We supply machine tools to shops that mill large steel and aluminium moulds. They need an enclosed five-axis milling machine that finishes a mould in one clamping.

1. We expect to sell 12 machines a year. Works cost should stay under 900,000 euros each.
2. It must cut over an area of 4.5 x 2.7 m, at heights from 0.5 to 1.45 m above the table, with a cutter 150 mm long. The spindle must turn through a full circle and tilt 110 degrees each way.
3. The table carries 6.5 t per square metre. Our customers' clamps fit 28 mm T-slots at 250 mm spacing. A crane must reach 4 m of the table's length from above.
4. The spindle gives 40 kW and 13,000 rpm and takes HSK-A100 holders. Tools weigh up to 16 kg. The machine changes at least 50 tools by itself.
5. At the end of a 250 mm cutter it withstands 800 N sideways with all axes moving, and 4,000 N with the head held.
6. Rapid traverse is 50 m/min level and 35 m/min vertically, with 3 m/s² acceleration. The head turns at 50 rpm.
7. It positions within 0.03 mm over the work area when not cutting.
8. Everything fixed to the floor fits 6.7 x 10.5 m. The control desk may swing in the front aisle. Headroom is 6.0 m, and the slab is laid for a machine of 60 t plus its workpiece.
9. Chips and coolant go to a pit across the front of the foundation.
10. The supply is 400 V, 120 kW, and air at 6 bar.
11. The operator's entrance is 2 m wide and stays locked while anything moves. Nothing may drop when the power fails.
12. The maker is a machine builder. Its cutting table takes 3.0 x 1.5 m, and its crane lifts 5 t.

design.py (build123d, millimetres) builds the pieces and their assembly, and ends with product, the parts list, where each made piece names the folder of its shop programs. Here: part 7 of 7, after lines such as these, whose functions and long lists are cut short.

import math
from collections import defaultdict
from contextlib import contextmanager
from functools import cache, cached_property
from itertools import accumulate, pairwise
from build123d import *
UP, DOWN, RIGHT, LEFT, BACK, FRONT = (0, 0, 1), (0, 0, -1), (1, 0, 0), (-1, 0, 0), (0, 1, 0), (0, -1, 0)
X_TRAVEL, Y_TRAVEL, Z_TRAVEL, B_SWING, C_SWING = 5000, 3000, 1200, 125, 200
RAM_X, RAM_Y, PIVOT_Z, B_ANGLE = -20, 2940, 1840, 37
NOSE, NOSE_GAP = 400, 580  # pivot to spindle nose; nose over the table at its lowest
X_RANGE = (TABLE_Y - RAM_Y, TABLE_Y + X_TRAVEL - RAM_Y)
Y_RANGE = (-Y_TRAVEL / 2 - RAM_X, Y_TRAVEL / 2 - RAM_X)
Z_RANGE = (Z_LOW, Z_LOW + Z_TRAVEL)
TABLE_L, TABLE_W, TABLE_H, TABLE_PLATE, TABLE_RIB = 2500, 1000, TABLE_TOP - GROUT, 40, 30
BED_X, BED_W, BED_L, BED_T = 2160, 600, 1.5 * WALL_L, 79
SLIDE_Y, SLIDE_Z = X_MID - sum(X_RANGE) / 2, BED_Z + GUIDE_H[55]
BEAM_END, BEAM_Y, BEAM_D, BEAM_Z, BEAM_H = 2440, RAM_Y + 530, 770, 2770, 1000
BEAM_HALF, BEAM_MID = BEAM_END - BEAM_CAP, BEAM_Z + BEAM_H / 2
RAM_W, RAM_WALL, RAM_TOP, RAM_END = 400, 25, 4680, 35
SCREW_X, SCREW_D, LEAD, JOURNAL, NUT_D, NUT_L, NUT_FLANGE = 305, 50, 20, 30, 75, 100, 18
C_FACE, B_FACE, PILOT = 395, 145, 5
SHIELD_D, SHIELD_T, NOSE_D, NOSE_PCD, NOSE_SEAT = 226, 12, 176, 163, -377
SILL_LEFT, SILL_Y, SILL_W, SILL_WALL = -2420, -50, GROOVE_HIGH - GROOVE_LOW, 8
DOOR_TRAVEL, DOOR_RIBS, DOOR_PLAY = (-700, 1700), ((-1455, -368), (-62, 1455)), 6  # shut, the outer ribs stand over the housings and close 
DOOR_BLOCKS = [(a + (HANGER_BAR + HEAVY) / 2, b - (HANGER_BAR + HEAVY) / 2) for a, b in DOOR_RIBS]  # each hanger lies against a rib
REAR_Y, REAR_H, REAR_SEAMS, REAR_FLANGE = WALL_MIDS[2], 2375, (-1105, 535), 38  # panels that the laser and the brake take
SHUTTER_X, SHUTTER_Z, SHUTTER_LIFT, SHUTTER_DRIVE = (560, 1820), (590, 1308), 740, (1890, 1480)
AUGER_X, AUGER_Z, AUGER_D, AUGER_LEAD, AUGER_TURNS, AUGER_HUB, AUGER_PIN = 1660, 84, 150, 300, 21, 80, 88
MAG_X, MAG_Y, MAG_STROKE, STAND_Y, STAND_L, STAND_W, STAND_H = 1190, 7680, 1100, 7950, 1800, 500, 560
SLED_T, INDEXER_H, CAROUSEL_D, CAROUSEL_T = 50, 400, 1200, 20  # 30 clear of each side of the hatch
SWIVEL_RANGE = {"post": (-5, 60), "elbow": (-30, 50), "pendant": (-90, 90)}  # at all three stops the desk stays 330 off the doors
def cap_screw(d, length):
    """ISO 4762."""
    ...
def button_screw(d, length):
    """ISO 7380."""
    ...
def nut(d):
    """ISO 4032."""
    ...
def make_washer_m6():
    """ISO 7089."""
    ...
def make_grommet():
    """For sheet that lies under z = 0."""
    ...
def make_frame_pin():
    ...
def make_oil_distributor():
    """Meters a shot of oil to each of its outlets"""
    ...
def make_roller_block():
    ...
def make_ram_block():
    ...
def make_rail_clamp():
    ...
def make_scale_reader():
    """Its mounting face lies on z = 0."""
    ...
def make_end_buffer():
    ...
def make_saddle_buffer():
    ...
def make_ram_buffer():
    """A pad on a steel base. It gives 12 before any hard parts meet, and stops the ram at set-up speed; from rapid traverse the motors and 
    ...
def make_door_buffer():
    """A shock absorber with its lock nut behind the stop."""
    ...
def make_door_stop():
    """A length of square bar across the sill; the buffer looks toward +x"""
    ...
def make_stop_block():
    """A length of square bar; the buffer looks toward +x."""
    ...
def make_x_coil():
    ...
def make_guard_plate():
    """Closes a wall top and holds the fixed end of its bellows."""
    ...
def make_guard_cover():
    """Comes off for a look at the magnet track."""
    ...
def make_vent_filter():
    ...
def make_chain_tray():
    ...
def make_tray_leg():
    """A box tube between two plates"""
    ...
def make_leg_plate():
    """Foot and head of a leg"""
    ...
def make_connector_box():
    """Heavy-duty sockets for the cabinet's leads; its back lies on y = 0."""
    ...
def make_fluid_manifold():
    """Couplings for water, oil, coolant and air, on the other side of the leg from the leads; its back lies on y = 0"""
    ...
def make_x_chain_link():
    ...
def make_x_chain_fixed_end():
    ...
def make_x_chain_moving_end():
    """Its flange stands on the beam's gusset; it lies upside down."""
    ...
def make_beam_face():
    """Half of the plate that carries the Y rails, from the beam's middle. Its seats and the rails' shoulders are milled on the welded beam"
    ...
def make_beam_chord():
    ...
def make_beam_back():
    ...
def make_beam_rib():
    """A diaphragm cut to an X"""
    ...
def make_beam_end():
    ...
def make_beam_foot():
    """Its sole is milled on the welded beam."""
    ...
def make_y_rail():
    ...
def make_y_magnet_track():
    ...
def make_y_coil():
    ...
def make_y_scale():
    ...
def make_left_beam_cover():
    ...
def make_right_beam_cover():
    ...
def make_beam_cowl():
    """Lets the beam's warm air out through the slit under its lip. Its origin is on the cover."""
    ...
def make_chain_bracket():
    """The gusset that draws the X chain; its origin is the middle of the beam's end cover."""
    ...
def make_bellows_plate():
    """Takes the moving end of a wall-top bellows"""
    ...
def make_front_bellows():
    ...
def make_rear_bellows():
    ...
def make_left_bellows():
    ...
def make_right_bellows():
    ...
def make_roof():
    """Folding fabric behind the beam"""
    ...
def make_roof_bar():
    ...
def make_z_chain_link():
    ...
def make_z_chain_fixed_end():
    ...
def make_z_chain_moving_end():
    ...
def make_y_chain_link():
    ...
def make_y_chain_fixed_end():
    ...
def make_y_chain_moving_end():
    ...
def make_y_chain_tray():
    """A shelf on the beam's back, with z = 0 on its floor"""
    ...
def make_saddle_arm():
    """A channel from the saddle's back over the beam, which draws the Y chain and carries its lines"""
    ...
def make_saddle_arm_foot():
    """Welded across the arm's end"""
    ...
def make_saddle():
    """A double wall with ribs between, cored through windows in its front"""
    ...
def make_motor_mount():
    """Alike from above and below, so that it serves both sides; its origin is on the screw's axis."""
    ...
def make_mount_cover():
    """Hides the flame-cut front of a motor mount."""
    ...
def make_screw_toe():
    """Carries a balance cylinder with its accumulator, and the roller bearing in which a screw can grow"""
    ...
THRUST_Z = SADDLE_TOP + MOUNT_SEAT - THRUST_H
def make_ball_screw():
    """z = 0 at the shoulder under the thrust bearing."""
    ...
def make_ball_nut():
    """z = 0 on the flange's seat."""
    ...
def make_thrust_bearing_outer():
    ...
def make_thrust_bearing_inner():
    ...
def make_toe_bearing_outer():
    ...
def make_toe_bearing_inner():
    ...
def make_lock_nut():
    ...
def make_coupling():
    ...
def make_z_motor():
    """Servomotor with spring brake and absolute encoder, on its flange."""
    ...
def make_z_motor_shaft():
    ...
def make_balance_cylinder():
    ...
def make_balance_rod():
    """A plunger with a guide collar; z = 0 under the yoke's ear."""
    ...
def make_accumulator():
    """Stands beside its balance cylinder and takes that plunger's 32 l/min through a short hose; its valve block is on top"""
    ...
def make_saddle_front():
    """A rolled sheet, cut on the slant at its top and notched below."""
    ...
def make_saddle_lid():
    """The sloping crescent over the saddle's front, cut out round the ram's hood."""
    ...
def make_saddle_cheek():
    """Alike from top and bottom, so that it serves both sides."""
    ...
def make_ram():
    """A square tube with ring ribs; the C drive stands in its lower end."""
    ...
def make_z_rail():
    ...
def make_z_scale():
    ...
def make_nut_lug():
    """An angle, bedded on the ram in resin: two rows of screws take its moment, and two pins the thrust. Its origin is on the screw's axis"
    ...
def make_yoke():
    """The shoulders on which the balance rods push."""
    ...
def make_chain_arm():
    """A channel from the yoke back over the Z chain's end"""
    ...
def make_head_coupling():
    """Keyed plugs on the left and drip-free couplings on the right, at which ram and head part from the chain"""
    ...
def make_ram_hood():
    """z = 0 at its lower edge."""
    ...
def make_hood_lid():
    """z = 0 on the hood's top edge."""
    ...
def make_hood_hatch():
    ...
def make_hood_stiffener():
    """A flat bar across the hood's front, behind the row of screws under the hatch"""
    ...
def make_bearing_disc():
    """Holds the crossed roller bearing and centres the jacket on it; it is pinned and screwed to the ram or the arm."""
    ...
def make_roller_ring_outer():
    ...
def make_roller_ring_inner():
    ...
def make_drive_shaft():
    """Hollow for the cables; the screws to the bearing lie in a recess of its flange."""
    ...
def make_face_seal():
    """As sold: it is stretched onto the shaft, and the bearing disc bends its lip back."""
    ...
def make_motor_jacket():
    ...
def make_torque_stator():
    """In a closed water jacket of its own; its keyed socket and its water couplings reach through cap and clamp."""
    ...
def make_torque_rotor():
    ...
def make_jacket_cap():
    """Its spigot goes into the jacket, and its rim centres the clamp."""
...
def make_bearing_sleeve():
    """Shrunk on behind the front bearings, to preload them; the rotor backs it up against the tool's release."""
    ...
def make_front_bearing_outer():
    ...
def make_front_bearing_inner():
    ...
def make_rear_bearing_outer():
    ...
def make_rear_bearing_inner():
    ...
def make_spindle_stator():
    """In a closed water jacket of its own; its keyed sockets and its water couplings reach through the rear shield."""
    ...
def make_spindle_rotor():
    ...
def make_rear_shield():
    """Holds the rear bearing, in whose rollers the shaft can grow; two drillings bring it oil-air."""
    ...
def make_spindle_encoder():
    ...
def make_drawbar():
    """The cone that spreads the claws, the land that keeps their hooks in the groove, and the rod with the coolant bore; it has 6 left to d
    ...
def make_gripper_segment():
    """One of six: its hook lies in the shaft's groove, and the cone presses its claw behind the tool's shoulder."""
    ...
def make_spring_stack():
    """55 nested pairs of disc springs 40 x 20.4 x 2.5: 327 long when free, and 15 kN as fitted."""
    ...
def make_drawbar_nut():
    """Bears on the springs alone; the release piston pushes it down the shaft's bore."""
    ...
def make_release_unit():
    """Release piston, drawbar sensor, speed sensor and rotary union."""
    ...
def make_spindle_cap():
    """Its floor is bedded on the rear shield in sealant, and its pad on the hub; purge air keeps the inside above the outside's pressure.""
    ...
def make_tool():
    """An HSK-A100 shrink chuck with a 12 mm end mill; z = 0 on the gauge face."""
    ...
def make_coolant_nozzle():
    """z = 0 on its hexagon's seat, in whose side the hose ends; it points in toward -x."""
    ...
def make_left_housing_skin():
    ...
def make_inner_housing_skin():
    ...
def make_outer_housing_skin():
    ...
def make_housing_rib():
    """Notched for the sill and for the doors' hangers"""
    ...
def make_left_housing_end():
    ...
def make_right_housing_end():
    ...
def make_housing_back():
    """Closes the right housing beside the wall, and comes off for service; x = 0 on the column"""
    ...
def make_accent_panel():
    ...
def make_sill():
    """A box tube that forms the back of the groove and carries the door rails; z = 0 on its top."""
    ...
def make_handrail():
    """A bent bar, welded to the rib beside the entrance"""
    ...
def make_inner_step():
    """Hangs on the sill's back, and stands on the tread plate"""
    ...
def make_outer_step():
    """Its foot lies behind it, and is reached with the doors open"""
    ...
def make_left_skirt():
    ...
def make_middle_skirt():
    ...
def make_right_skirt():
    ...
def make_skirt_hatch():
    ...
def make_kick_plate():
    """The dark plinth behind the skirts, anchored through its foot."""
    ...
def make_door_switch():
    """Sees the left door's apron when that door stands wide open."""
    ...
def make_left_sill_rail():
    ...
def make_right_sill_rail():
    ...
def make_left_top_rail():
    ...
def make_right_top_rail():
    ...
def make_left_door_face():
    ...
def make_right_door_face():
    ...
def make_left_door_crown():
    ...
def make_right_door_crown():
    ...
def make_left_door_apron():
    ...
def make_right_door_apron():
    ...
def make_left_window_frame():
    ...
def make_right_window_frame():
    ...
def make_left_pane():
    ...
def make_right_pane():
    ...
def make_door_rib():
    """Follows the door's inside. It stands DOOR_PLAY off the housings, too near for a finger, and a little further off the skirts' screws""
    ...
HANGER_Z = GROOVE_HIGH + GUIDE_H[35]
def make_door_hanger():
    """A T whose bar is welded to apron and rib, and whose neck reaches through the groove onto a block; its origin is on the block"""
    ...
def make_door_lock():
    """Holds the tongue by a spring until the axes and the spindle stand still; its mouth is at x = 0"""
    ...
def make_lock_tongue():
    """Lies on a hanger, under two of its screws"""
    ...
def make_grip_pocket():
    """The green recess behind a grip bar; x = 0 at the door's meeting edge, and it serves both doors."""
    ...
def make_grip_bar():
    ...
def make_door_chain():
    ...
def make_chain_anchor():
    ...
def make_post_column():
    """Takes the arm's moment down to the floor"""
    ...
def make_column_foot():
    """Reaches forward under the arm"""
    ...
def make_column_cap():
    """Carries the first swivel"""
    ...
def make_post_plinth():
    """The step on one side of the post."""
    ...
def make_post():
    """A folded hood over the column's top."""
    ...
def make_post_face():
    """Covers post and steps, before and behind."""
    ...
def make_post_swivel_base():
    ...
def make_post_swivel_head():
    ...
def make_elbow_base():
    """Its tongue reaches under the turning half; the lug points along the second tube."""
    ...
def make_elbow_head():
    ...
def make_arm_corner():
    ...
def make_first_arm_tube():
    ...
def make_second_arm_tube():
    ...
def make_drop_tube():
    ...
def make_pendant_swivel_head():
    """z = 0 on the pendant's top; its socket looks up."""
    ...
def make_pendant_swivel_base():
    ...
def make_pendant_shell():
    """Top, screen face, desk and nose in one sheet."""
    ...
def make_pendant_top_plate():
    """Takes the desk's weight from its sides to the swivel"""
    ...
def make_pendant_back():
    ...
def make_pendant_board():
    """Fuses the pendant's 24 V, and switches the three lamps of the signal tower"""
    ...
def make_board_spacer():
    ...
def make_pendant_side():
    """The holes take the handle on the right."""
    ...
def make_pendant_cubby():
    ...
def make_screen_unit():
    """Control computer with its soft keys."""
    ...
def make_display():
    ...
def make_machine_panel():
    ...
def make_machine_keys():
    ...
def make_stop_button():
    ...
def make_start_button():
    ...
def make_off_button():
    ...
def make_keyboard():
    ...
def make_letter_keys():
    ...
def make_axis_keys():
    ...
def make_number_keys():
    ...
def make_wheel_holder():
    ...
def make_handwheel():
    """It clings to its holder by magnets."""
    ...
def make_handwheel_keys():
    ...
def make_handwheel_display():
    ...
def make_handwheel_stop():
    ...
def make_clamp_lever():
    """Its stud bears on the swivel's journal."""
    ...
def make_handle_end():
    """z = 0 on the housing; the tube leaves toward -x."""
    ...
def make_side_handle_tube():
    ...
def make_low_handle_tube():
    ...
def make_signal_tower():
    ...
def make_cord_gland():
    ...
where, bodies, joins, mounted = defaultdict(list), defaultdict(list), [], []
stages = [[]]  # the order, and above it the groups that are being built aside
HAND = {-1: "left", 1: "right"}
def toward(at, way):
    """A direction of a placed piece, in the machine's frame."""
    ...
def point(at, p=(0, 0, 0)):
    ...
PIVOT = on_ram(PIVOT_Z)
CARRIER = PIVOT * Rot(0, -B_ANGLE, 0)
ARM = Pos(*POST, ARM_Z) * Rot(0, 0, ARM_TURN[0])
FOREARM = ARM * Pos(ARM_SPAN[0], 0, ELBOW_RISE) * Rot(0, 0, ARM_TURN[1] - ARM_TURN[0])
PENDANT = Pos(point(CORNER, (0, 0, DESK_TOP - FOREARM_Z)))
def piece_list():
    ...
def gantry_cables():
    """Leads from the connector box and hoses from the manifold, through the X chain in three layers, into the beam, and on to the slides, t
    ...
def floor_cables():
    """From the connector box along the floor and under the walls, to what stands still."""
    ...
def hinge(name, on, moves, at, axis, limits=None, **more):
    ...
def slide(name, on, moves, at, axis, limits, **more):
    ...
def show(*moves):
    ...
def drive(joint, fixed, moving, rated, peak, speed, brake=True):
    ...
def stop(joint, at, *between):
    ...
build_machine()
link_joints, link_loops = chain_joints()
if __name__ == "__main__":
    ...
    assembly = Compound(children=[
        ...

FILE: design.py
        *[at * make_frame_pin() for at in where["Frame pin"]],  # Frame pin
        *[at * make_oil_distributor() for at in where["Oil distributor"]],  # Oil distributor
        *[at * make_roller_block() for at in where["Roller block"]],  # Roller block
        *[at * make_rail_clamp() for at in where["Rail clamp"]],  # Rail clamp
        *[at * make_x_coil() for at in where["X coil"]],  # X coil
        *[at * make_scale_reader() for at in where["Scale reader"]],  # Scale reader
        *[at * make_stop_block() for at in where["Stop block"]],  # Stop block
        *[at * make_end_buffer() for at in where["End buffer"]],  # End buffer
        *[at * make_beam_face() for at in where["Beam face"]],  # Beam face
        *[at * make_beam_chord() for at in where["Beam chord"]],  # Beam chord
        *[at * make_beam_rib() for at in where["Beam rib"]],  # Beam rib
        *[at * make_beam_back() for at in where["Beam back"]],  # Beam back
        *[at * make_beam_end() for at in where["Beam end"]],  # Beam end
        *[at * make_beam_foot() for at in where["Beam foot"]],  # Beam foot
        *[at * make_y_rail() for at in where["Y rail"]],  # Y rail
        *[at * make_y_magnet_track() for at in where["Y magnet track"]],  # Y magnet track
        *[at * make_y_scale() for at in where["Y scale"]],  # Y scale
        *[at * make_saddle() for at in where["Saddle"]],  # Saddle
        *[at * make_y_coil() for at in where["Y coil"]],  # Y coil
        *[at * make_ram_block() for at in where["Ram block"]],  # Ram block
        *[at * make_saddle_buffer() for at in where["Saddle buffer"]],  # Saddle buffer
        *[at * make_ram() for at in where["Ram"]],  # Ram
        *[at * make_z_scale() for at in where["Z scale"]],  # Z scale
        *[at * make_z_rail() for at in where["Z rail"]],  # Z rail
        *[at * make_nut_lug() for at in where["Nut lug"]],  # Nut lug
        *[at * make_ram_buffer() for at in where["Ram buffer"]],  # Ram buffer
        *[at * make_ball_screw() for at in where["Ball screw"]],  # Ball screw
        *[at * make_ball_nut() for at in where["Ball nut"]],  # Ball nut
        *[at * make_screw_toe() for at in where["Screw toe"]],  # Screw toe
        *[at * make_toe_bearing_outer() for at in where["Toe bearing outer"]],  # Toe bearing outer
        *[at * make_toe_bearing_inner() for at in where["Toe bearing inner"]],  # Toe bearing inner
        *[at * make_accumulator() for at in where["Accumulator"]],  # Accumulator
        *[at * make_balance_cylinder() for at in where["Balance cylinder"]],  # Balance cylinder
        *[at * make_balance_rod() for at in where["Balance rod"]],  # Balance rod
        *[at * make_motor_mount() for at in where["Motor mount"]],  # Motor mount
        *[at * make_thrust_bearing_outer() for at in where["Thrust bearing outer"]],  # Thrust bearing outer
        *[at * make_thrust_bearing_inner() for at in where["Thrust bearing inner"]],  # Thrust bearing inner
        *[at * make_lock_nut() for at in where["Lock nut"]],  # Lock nut
        *[at * make_coupling() for at in where["Coupling"]],  # Coupling
        *[at * make_z_motor() for at in where["Z motor"]],  # Z motor
        *[at * make_z_motor_shaft() for at in where["Z motor shaft"]],  # Z motor shaft
        *[at * make_mount_cover() for at in where["Mount cover"]],  # Mount cover
        *[at * make_yoke() for at in where["Yoke"]],  # Yoke
        *[at * make_chain_arm() for at in where["Chain arm"]],  # Chain arm
        *[at * make_head_coupling() for at in where["Head coupling"]],  # Head coupling
        *[at * make_y_chain_tray() for at in where["Y chain tray"]],  # Y chain tray
        *[at * make_saddle_arm_foot() for at in where["Saddle arm foot"]],  # Saddle arm foot
        *[at * make_saddle_arm() for at in where["Saddle arm"]],  # Saddle arm
        *[at * make_y_chain_fixed_end() for at in where["Y chain fixed end"]],  # Y chain fixed end
        *[at * make_y_chain_moving_end() for at in where["Y chain moving end"]],  # Y chain moving end
        *[at * make_y_chain_link() for at in where["Y chain link"]],  # Y chain link
        *[at * make_bearing_disc() for at in where["Bearing disc"]],  # Bearing disc
        *[at * make_motor_jacket() for at in where["Motor jacket"]],  # Motor jacket
        *[at * make_roller_ring_outer() for at in where["Roller ring outer"]],  # Roller ring outer
        *[at * make_roller_ring_inner() for at in where["Roller ring inner"]],  # Roller ring inner
        *[at * make_drive_shaft() for at in where["Drive shaft"]],  # Drive shaft
        *[at * make_face_seal() for at in where["Face seal"]],  # Face seal
        *[at * make_torque_stator() for at in where["Torque stator"]],  # Torque stator
        *[at * make_torque_rotor() for at in where["Torque rotor"]],  # Torque rotor
        *[at * make_rotor_hub() for at in where["Rotor hub"]],  # Rotor hub
        *[at * make_jacket_cap() for at in where["Jacket cap"]],  # Jacket cap
        *[at * make_rotary_clamp() for at in where["Rotary clamp"]],  # Rotary clamp
        *[at * make_encoder_ring() for at in where["Encoder ring"]],  # Encoder ring
        *[at * make_encoder_scanner() for at in where["Encoder scanner"]],  # Encoder scanner
        *[at * make_head_arm() for at in where["Head arm"]],  # Head arm
        *[at * make_arm_cover() for at in where["Arm cover"]],  # Arm cover
        *[at * make_spindle_carrier() for at in where["Spindle carrier"]],  # Spindle carrier
        *[at * make_spindle_stator() for at in where["Spindle stator"]],  # Spindle stator
        *[at * make_spindle_shaft() for at in where["Spindle shaft"]],  # Spindle shaft
        *[at * make_key_ring() for at in where["Key ring"]],  # Key ring
        *[at * make_front_bearing_outer() for at in where["Front bearing outer"]],  # Front bearing outer
        *[at * make_front_bearing_inner() for at in where["Front bearing inner"]],  # Front bearing inner
        *[at * make_bearing_sleeve() for at in where["Bearing sleeve"]],  # Bearing sleeve
        *[at * make_nose_housing() for at in where["Nose housing"]],  # Nose housing
        *[at * make_spindle_rotor() for at in where["Spindle rotor"]],  # Spindle rotor
        *[at * make_nose_cap() for at in where["Nose cap"]],  # Nose cap
        *[at * make_gripper_segment() for at in where["Gripper segment"]],  # Gripper segment
        *[at * make_drawbar() for at in where["Drawbar"]],  # Drawbar
        *[at * make_tool() for at in where["Tool"]],  # Tool
        *[at * make_spring_stack() for at in where["Spring stack"]],  # Spring stack
        *[at * make_drawbar_nut() for at in where["Drawbar nut"]],  # Drawbar nut
        *[at * make_rear_shield() for at in where["Rear shield"]],  # Rear shield
        *[at * make_rear_bearing_outer() for at in where["Rear bearing outer"]],  # Rear bearing outer
        *[at * make_rear_bearing_inner() for at in where["Rear bearing inner"]],  # Rear bearing inner
        *[at * make_spindle_encoder() for at in where["Spindle encoder"]],  # Spindle encoder
        *[at * make_release_unit() for at in where["Release unit"]],  # Release unit
        *[at * make_spindle_cap() for at in where["Spindle cap"]],  # Spindle cap
        *[at * make_washer_m6() for at in where["Washer M6"]],  # Washer M6
        *[at * make_coolant_nozzle() for at in where["Coolant nozzle"]],  # Coolant nozzle
        *[at * make_carrier_hub() for at in where["Carrier hub"]],  # Carrier hub
        *[at * make_hose_seal() for at in where["Hose seal"]],  # Hose seal
        *[at * make_ram_hood() for at in where["Ram hood"]],  # Ram hood
        *[at * make_hood_lid() for at in where["Hood lid"]],  # Hood lid
        *[at * make_hood_hatch() for at in where["Hood hatch"]],  # Hood hatch
        *[at * make_hood_stiffener() for at in where["Hood stiffener"]],  # Hood stiffener
        *[at * make_saddle_cheek() for at in where["Saddle cheek"]],  # Saddle cheek
        *[at * make_saddle_front() for at in where["Saddle front"]],  # Saddle front
        *[at * make_saddle_lid() for at in where["Saddle lid"]],  # Saddle lid
        *[at * make_left_beam_cover() for at in where["Left beam cover"]],  # Left beam cover
        *[at * make_left_bellows() for at in where["Left bellows"]],  # Left bellows
        *[at * make_right_beam_cover() for at in where["Right beam cover"]],  # Right beam cover
        *[at * make_beam_cowl() for at in where["Beam cowl"]],  # Beam cowl
        *[at * make_right_bellows() for at in where["Right bellows"]],  # Right bellows
        *[at * make_chain_bracket() for at in where["Chain bracket"]],  # Chain bracket
        *[at * make_z_chain_fixed_end() for at in where["Z chain fixed end"]],  # Z chain fixed end
        *[at * make_z_chain_moving_end() for at in where["Z chain moving end"]],  # Z chain moving end
        *[at * make_z_chain_link() for at in where["Z chain link"]],  # Z chain link
        *[at * make_bellows_plate() for at in where["Bellows plate"]],  # Bellows plate
        *[at * make_roof_bar() for at in where["Roof bar"]],  # Roof bar
        *[at * make_guard_plate() for at in where["Guard plate"]],  # Guard plate
        *[at * make_vent_filter() for at in where["Vent filter"]],  # Vent filter
        *[at * make_guard_cover() for at in where["Guard cover"]],  # Guard cover
        *[at * make_front_bellows() for at in where["Front bellows"]],  # Front bellows
        *[at * make_rear_bellows() for at in where["Rear bellows"]],  # Rear bellows
        *[at * make_roof() for at in where["Roof"]],  # Roof
        *[at * make_leg_plate() for at in where["Leg plate"]],  # Leg plate
        *[at * make_tray_leg() for at in where["Tray leg"]],  # Tray leg
        *[at * make_chain_tray() for at in where["Chain tray"]],  # Chain tray
        *[at * make_x_chain_fixed_end() for at in where["X chain fixed end"]],  # X chain fixed end
        *[at * make_x_chain_moving_end() for at in where["X chain moving end"]],  # X chain moving end
        *[at * make_x_chain_link() for at in where["X chain link"]],  # X chain link
        *[at * make_connector_box() for at in where["Connector box"]],  # Connector box
        *[at * make_fluid_manifold() for at in where["Fluid manifold"]],  # Fluid manifold
        *[at * make_column_foot() for at in where["Column foot"]],  # Column foot
        *[at * make_post_column() for at in where["Post column"]],  # Post column
        *[at * make_column_cap() for at in where["Column cap"]],  # Column cap
        *[at * make_housing_rib() for at in where["Housing rib"]],  # Housing rib
        *[at * make_sill() for at in where["Sill"]],  # Sill
        *[at * make_kick_plate() for at in where["Kick plate"]],  # Kick plate
        *[at * make_left_skirt() for at in where["Left skirt"]],  # Left skirt
        *[at * make_middle_skirt() for at in where["Middle skirt"]],  # Middle skirt
        *[at * make_right_skirt() for at in where["Right skirt"]],  # Right skirt
        *[at * make_skirt_hatch() for at in where["Skirt hatch"]],  # Skirt hatch
        *[at * make_door_switch() for at in where["Door switch"]],  # Door switch
        *[at * make_left_housing_skin() for at in where["Left housing skin"]],  # Left housing skin
        *[at * make_inner_housing_skin() for at in where["Inner housing skin"]],  # Inner housing skin
        *[at * make_outer_housing_skin() for at in where["Outer housing skin"]],  # Outer housing skin
        *[at * make_left_housing_end() for at in where["Left housing end"]],  # Left housing end
        *[at * make_right_housing_end() for at in where["Right housing end"]],  # Right housing end
        *[at * make_handrail() for at in where["Handrail"]],  # Handrail
        *[at * make_accent_panel() for at in where["Accent panel"]],  # Accent panel
        *[at * make_left_sill_rail() for at in where["Left sill rail"]],  # Left sill rail
        *[at * make_right_sill_rail() for at in where["Right sill rail"]],  # Right sill rail
        *[at * make_left_top_rail() for at in where["Left top rail"]],  # Left top rail
        *[at * make_right_top_rail() for at in where["Right top rail"]],  # Right top rail
        *[at * make_door_stop() for at in where["Door stop"]],  # Door stop
        *[at * make_door_buffer() for at in where["Door buffer"]],  # Door buffer
        *[at * make_left_door_face() for at in where["Left door face"]],  # Left door face
        *[at * make_left_door_crown() for at in where["Left door crown"]],  # Left door crown
        *[at * make_left_door_apron() for at in where["Left door apron"]],  # Left door apron
        *[at * make_door_rib() for at in where["Door rib"]],  # Door rib

        *[at * make_door_hanger() for at in where["Door hanger"]],  # Door hanger
        *[at * make_grip_pocket() for at in where["Grip pocket"]],  # Grip pocket
        *[at * make_grip_bar() for at in where["Grip bar"]],  # Grip bar
        *[at * make_left_window_frame() for at in where["Left window frame"]],  # Left window frame
        *[at * make_left_pane() for at in where["Left pane"]],  # Left pane
        *[at * make_lock_tongue() for at in where["Lock tongue"]],  # Lock tongue
        *[at * make_door_lock() for at in where["Door lock"]],  # Door lock
        *[at * make_right_door_face() for at in where["Right door face"]],  # Right door face
        *[at * make_right_door_crown() for at in where["Right door crown"]],  # Right door crown
        *[at * make_right_door_apron() for at in where["Right door apron"]],  # Right door apron
        *[at * make_right_window_frame() for at in where["Right window frame"]],  # Right window frame
        *[at * make_right_pane() for at in where["Right pane"]],  # Right pane
        *[at * make_chain_anchor() for at in where["Chain anchor"]],  # Chain anchor
        *[at * make_door_chain() for at in where["Door chain"]],  # Door chain
        *[at * make_inner_step() for at in where["Inner step"]],  # Inner step
        *[at * make_outer_step() for at in where["Outer step"]],  # Outer step
        *[at * make_post() for at in where["Post"]],  # Post
        *[at * make_post_plinth() for at in where["Post plinth"]],  # Post plinth
        *[at * make_housing_back() for at in where["Housing back"]],  # Housing back
        *[at * make_grommet() for at in where["Grommet"]],  # Grommet
        *[at * make_post_swivel_base() for at in where["Post swivel base"]],  # Post swivel base
        *[at * make_post_swivel_head() for at in where["Post swivel head"]],  # Post swivel head
        *[at * make_post_face() for at in where["Post face"]],  # Post face
        *[at * make_first_arm_tube() for at in where["First arm tube"]],  # First arm tube
        *[at * make_elbow_base() for at in where["Elbow base"]],  # Elbow base
        *[at * make_elbow_head() for at in where["Elbow head"]],  # Elbow head
        *[at * make_second_arm_tube() for at in where["Second arm tube"]],  # Second arm tube
        *[at * make_arm_corner() for at in where["Arm corner"]],  # Arm corner
        *[at * make_drop_tube() for at in where["Drop tube"]],  # Drop tube
        *[at * make_pendant_shell() for at in where["Pendant shell"]],  # Pendant shell
        *[at * make_pendant_top_plate() for at in where["Pendant top plate"]],  # Pendant top plate
        *[at * make_pendant_cubby() for at in where["Pendant cubby"]],  # Pendant cubby
        *[at * make_pendant_back() for at in where["Pendant back"]],  # Pendant back
        *[at * make_board_spacer() for at in where["Board spacer"]],  # Board spacer
        *[at * make_pendant_board() for at in where["Pendant board"]],  # Pendant board
        *[at * make_pendant_side() for at in where["Pendant side"]],  # Pendant side
        *[at * make_wheel_holder() for at in where["Wheel holder"]],  # Wheel holder
        *[at * make_pendant_swivel_base() for at in where["Pendant swivel base"]],  # Pendant swivel base
        *[at * make_pendant_swivel_head() for at in where["Pendant swivel head"]],  # Pendant swivel head
        *[at * make_signal_tower() for at in where["Signal tower"]],  # Signal tower
        *[at * make_cord_gland() for at in where["Cord gland"]],  # Cord gland
        *[at * make_side_handle_tube() for at in where["Side handle tube"]],  # Side handle tube
        *[at * make_handle_end() for at in where["Handle end"]],  # Handle end
        *[at * make_low_handle_tube() for at in where["Low handle tube"]],  # Low handle tube
        *[at * make_screen_unit() for at in where["Screen unit"]],  # Screen unit
        *[at * make_display() for at in where["Display"]],  # Display
        *[at * make_machine_panel() for at in where["Machine panel"]],  # Machine panel
        *[at * make_machine_keys() for at in where["Machine keys"]],  # Machine keys
        *[at * make_keyboard() for at in where["Keyboard"]],  # Keyboard
        *[at * make_letter_keys() for at in where["Letter keys"]],  # Letter keys
        *[at * make_axis_keys() for at in where["Axis keys"]],  # Axis keys
        *[at * make_number_keys() for at in where["Number keys"]],  # Number keys
        *[at * make_stop_button() for at in where["Stop button"]],  # Stop button
        *[at * make_start_button() for at in where["Start button"]],  # Start button
        *[at * make_off_button() for at in where["Off button"]],  # Off button
        *[at * make_handwheel() for at in where["Handwheel"]],  # Handwheel
        *[at * make_handwheel_keys() for at in where["Handwheel keys"]],  # Handwheel keys
        *[at * make_handwheel_display() for at in where["Handwheel display"]],  # Handwheel display
        *[at * make_handwheel_stop() for at in where["Handwheel stop"]],  # Handwheel stop
        *[at * make_clamp_lever() for at in where["Clamp lever"]],  # Clamp lever
        *[at * button_screw(5, 6) for at in where["Button screw M5x6"]],  # Button screw M5x6
        *[at * button_screw(5, 8) for at in where["Button screw M5x8"]],  # Button screw M5x8
        *[at * button_screw(5, 10) for at in where["Button screw M5x10"]],  # Button screw M5x10
        *[at * button_screw(5, 12) for at in where["Button screw M5x12"]],  # Button screw M5x12
        *[at * button_screw(5, 16) for at in where["Button screw M5x16"]],  # Button screw M5x16
        *[at * button_screw(6, 8) for at in where["Button screw M6x8"]],  # Button screw M6x8
        *[at * button_screw(6, 12) for at in where["Button screw M6x12"]],  # Button screw M6x12
        *[at * button_screw(6, 16) for at in where["Button screw M6x16"]],  # Button screw M6x16
        *[at * button_screw(6, 20) for at in where["Button screw M6x20"]],  # Button screw M6x20
        *[at * button_screw(8, 12) for at in where["Button screw M8x12"]],  # Button screw M8x12
        *[at * button_screw(8, 16) for at in where["Button screw M8x16"]],  # Button screw M8x16
        *[at * button_screw(8, 20) for at in where["Button screw M8x20"]],  # Button screw M8x20
        *[at * button_screw(8, 30) for at in where["Button screw M8x30"]],  # Button screw M8x30
        *[at * button_screw(10, 16) for at in where["Button screw M10x16"]],  # Button screw M10x16
        *[at * cap_screw(5, 20) for at in where["Screw M5x20"]],  # Screw M5x20
        *[at * cap_screw(6, 16) for at in where["Screw M6x16"]],  # Screw M6x16
        *[at * cap_screw(6, 20) for at in where["Screw M6x20"]],  # Screw M6x20
        *[at * cap_screw(6, 25) for at in where["Screw M6x25"]],  # Screw M6x25
        *[at * cap_screw(6, 35) for at in where["Screw M6x35"]],  # Screw M6x35
        *[at * cap_screw(8, 12) for at in where["Screw M8x12"]],  # Screw M8x12
        *[at * cap_screw(8, 16) for at in where["Screw M8x16"]],  # Screw M8x16
        *[at * cap_screw(8, 20) for at in where["Screw M8x20"]],  # Screw M8x20
        *[at * cap_screw(8, 25) for at in where["Screw M8x25"]],  # Screw M8x25
        *[at * cap_screw(8, 30) for at in where["Screw M8x30"]],  # Screw M8x30
        *[at * cap_screw(8, 40) for at in where["Screw M8x40"]],  # Screw M8x40
        *[at * cap_screw(8, 45) for at in where["Screw M8x45"]],  # Screw M8x45
        *[at * cap_screw(8, 60) for at in where["Screw M8x60"]],  # Screw M8x60
        *[at * cap_screw(8, 65) for at in where["Screw M8x65"]],  # Screw M8x65
        *[at * cap_screw(10, 25) for at in where["Screw M10x25"]],  # Screw M10x25
        *[at * cap_screw(10, 35) for at in where["Screw M10x35"]],  # Screw M10x35
        *[at * cap_screw(10, 40) for at in where["Screw M10x40"]],  # Screw M10x40
        *[at * cap_screw(10, 50) for at in where["Screw M10x50"]],  # Screw M10x50
        *[at * cap_screw(10, 65) for at in where["Screw M10x65"]],  # Screw M10x65
        *[at * cap_screw(10, 75) for at in where["Screw M10x75"]],  # Screw M10x75
        *[at * cap_screw(10, 120) for at in where["Screw M10x120"]],  # Screw M10x120
        *[at * cap_screw(12, 35) for at in where["Screw M12x35"]],  # Screw M12x35
        *[at * cap_screw(12, 40) for at in where["Screw M12x40"]],  # Screw M12x40
        *[at * cap_screw(12, 45) for at in where["Screw M12x45"]],  # Screw M12x45
        *[at * cap_screw(12, 50) for at in where["Screw M12x50"]],  # Screw M12x50
        *[at * cap_screw(12, 55) for at in where["Screw M12x55"]],  # Screw M12x55
        *[at * cap_screw(12, 80) for at in where["Screw M12x80"]],  # Screw M12x80
        *[at * cap_screw(14, 50) for at in where["Screw M14x50"]],  # Screw M14x50
        *[at * cap_screw(16, 60) for at in where["Screw M16x60"]],  # Screw M16x60
        *[at * cap_screw(16, 130) for at in where["Screw M16x130"]],  # Screw M16x130
        *[at * cap_screw(16, 140) for at in where["Screw M16x140"]],  # Screw M16x140
        *[at * cap_screw(16, 220) for at in where["Screw M16x220"]],  # Screw M16x220
        *[at * cap_screw(20, 65) for at in where["Screw M20x65"]],  # Screw M20x65
        *[at * cap_screw(20, 70) for at in where["Screw M20x70"]],  # Screw M20x70
        *[at * cap_screw(20, 100) for at in where["Screw M20x100"]],  # Screw M20x100
        *[at * cap_screw(20, 180) for at in where["Screw M20x180"]],  # Screw M20x180
        *[at * nut(5) for at in where["Nut M5"]],  # Nut M5
        *[at * nut(6) for at in where["Nut M6"]],  # Nut M6
        *[at * nut(8) for at in where["Nut M8"]],  # Nut M8
        *[at * nut(12) for at in where["Nut M12"]],  # Nut M12
        *[at * nut(20) for at in where["Nut M20"]],  # Nut M20
    ])
    product = {
        "name": "Enclosed five-axis gantry milling machine",
        "yearly": 12,
        "pieces": piece_list(),
        "bodies": dict(bodies),
        "joins": joins,
        # Each range holds by itself. Near the walls and the table the control's collision model limits how they combine, by the tool's length.
        "joints": [
            slide("X", "frame", "beam", (BED_X, SLIDE_Y, SLIDE_Z), BACK, X_RANGE),
            slide("Y", "beam", "saddle", (RAM_X, BEAM_Y, BEAM_MID), RIGHT, Y_RANGE),
            slide("Z", "saddle", "ram", (RAM_X, RAM_Y + RAM_W / 2, BEAM_MID), UP, Z_RANGE),
            hinge("C", "ram", "head", point(PIVOT, (0, 0, C_FACE)), UP, (-C_SWING, C_SWING)),
            hinge("B", "head", "carrier", point(PIVOT, (0, B_FACE, 0)), FRONT, (-B_SWING - B_ANGLE, B_SWING - B_ANGLE)),
            hinge("spindle", "carrier", "spindle", point(CARRIER, (0, 0, NOSE_SEAT)), toward(CARRIER, DOWN)),
            *[hinge(f"{hand} screw", "saddle", f"{hand} screw", (RAM_X + side * SCREW_X, RAM_Y, THRUST_Z), UP) for side, hand in HAND.items()],
            *[slide(f"{hand} door", "frame", f"{hand} door", (x[0], SILL_Y, HANGER_Z), RIGHT, sorted((0, travel))) for hand, x, travel in zip(HAND.values(), DOOR_BLOCKS, DOOR_TRAVEL)],
            hinge("post", "frame", "arm", point(ARM), UP, SWIVEL_RANGE["post"], holds_by=["Post swivel base-1", "Post swivel head-1"]),
            hinge("elbow", "arm", "forearm", point(FOREARM), UP, SWIVEL_RANGE["elbow"], holds_by=["Elbow base-1", "Elbow head-1"]),
            hinge("pendant", "forearm", "pendant", point(PENDANT), UP, SWIVEL_RANGE["pendant"], holds_by=["Pendant swivel head-1", "Pendant swivel base-1"]),
            slide("shutter", "frame", "shutter", (SHUTTER_DRIVE[0], REAR_Y, SHUTTER_DRIVE[1]), UP, (0, SHUTTER_LIFT)),
            slide("magazine", "frame", "sled", (MAG_X, MAG_Y, STAND_H), FRONT, (0, MAG_STROKE), after={"shutter": SHUTTER_LIFT}),
            hinge("carousel", "sled", "carousel", (MAG_X, MAG_Y, STAND_H + INDEXER_H), UP),
            *[hinge(f"{hand} auger", "frame", f"{hand} auger", (side * AUGER_X, REAR_Y, AUGER_Z), BACK) for side, hand in HAND.items()],
            *link_joints,
        ],
        "loops": link_loops,
        "stops": [
            stop("X", X_RANGE[0], "End slide-2", "End buffer-3"), stop("X", X_RANGE[1], "End slide-2", "End buffer-4"),
            stop("Y", Y_RANGE[0], "Saddle-1", "Saddle buffer-1"), stop("Y", Y_RANGE[1], "Saddle-1", "Saddle buffer-2"),
            stop("Z", Z_RANGE[0], "Ram buffer-1", "Screw toe-1"), stop("Z", Z_RANGE[1], "Ram buffer-2", "Motor mount-1"),
            stop("left door", DOOR_TRAVEL[0], "Light block-5", "Door buffer-1"), stop("left door", 0, "Light block-6", "Door buffer-2"),
            stop("right door", 0, "Light block-9", "Door buffer-3"), stop("right door", DOOR_TRAVEL[1], "Light block-8", "Door buffer-4"),
            *[stop("shutter", at, "Shutter carriage-1", "Shutter cylinder-1") for at in (0, SHUTTER_LIFT)],
            *[stop("magazine", at, "Magazine carriage-1", "Magazine cylinder-1") for at in (0, MAG_STROKE)],
            *[stop(joint, at, f"{unit} base-1", f"{unit} head-1") for joint, unit in (("post", "Post swivel"), ("elbow", "Elbow"), ("pendant", "Pendant swivel")) for at in SWIVEL_RANGE[joint]],
        ],
        "couples": [{"follows": f"{hand} screw", "drive": "Z", "ratio": -360 / LEAD, "between": [f"Ball screw-{k}", f"Ball nut-{k}"], "unit": True} for k, hand in enumerate(HAND.values(), 1)],
        "slings": [*[[f"{which} bellows-{k}", "frame", "beam"] for which in ("Front", "Rear") for k in (1, 2)], ["Roof-1", "frame", "beam"],
                   ["Left bellows-1", "beam", "saddle"], ["Right bellows-1", "beam", "saddle"]],
        "drives": [
            drive("X", "X magnet track-1", "X coil-1", 20000, 55000, 1000),  # four coils
            drive("Y", "Y magnet track-1", "Y coil-1", 9000, 20700, 1000),
            drive("Z", "Z motor-1", "Z motor shaft-1", 20000, 59000, 667),  # two motors on screws of 20 mm lead
            drive("C", "Torque stator-1", "Torque rotor-1", 1050, 1740, 360),
            drive("B", "Torque stator-2", "Torque rotor-2", 1050, 1740, 360),
            drive("spindle", "Spindle stator-1", "Spindle rotor-1", 119, 143, 90000, False),
            drive("shutter", "Shutter cylinder-1", "Shutter carriage-1", 400, 480, 500),
            drive("magazine", "Magazine cylinder-1", "Magazine carriage-1", 600, 750, 200),
            drive("carousel", "Indexer-1", "Indexer output-1", 300, 600, 90),
            *[drive(f"{hand} auger", f"Auger gearmotor-{k}", f"Auger shaft-{k}", 120, 240, 120, False) for k, hand in enumerate(HAND.values(), 1)],
        ],
        "tools": [{"on": "Tool-1", "at": point(CARRIER, (0, 0, -NOSE - 155)), "payload_kg": 16}],
        # Electrics. The cabinet stands by itself and is left out, with the main switch, the fuses and the drive modules; all its leads arrive at the connector box.
        #   Rails: 400 V three-phase, 220 A from the mains, fused 250 A; 600 V DC link, 200 A, from the regenerative supply; 24 V, 40 A, a breaker to each branch; 5 V from each encoder input.
        #   X coils (4): a drive module each, 25 A rated, 70 A peak; 18 mm leads of 4 x 6 mm2.  Y coil: 40 A, 110 A; 22 mm lead of 4 x 16 mm2.
        #   Z motors (2): 25 A, 75 A; 16 mm hybrid leads of 4 x 6 mm2 that also carry the 24 V brake and the encoder.
        #   C and B torque motors: 25 A, 50 A; 15 mm leads of 4 x 6 mm2.  Spindle: 90 A, 110 A; four screened 15 mm cores of 50 mm2.  Indexer: 6 A, 18 A; 14 mm hybrid lead with its brake.
        #   Four scale readers, two angle encoders, and the spindle's speed and drawbar sensors: encoder inputs of their drive modules; 8 mm leads.
        #   All scales are absolute, so nothing is homed, and the drives' safe position limits brake each axis before its buffers; C's turn counter tells its overlap apart.
        #   End switches (4) of shutter and magazine: 24 V inputs, 5 mm leads. The sled moves only with the shutter up, and the shutter only with the sled home.
        #   Augers (2): contactors with overload relays, 400 V, 1.1 A; 12 mm leads.  Lamps (4), probe receivers (2) and camera: 24 V, up to 1.7 A each; 7 mm leads, with their signal pairs.
        #   Screen, machine panel, keyboard, signal tower and handwheel: 24 V, 4 A, fused on the pendant's board, and the control's bus; two 12 mm leads through the arm.
        #   The tower's three lamps: 24 V, 80 mA each, switched by that board from three outputs of the screen unit.
        #   Stop buttons: two channels through the handwheel's and the panel's in series, in a 7 mm lead of their own through the arm to the safety inputs. The door locks have a lead each.
        #   The safety inputs stop all drives, take their torque off, vent the air and drop the brakes; the locks open at standstill only.
        #   Earth: a core in each motor lead, and a lead to a stud on each wall and on the column.
        # Hoses start at the fluid manifold; their valves, on safe 24 V outputs, their pumps and the chillers stand by the cabinet. The head's leads and hoses part at the coupling on the ram.
        #   Water, out and back: each slide's two coils in turn; the Y coil; spindle, B and C in turn.
        #   Air, 6 bar: lifts the six rail brakes; both ends and the brake of the two rodless cylinders; oil-air to front and rear bearings; purges the head.
        #   Oil: charges the two accumulators on the saddle to 95 bar; lifts the two rotary brakes; releases the tool.  Coolant: through the drawbar, and to the nozzle.
        #   Central lubrication: a distributor on each slide and on the saddle feeds their guide blocks, and a line in the ram the ball nuts.
        "cables": gantry_cables() + floor_cables(),
        "order": stages[0],  # every screw on beam, saddle, ram and head goes in with medium threadlocker
        "show": show((1.4, {"X": -500, "Y": -900, "Z": -500, "B": -B_ANGLE, "spindle": 720}),
                     (2, {"X": -200, "Y": 900, "Z": -600, "C": 150, "B": 10, "spindle": 2160}),
                     (2, {"X": 400, "Y": 0, "Z": 300, "C": -60, "B": -100, "spindle": 3600}),
                     (1, {"right door": 1500, "left door": -600})),
        "carries": [{"on": ["Table section-2"], "newtons": round(7250 * 9.81 * TABLE_L * TABLE_W / 1e6, -3)}],
        "stands": False,
        "mounted": mounted,  # anchored or grouted to the foundation; its anchors are not drawn
        "spec": {"grams": 50_000_000, "volts": 400, "watts": 120_000},
    }
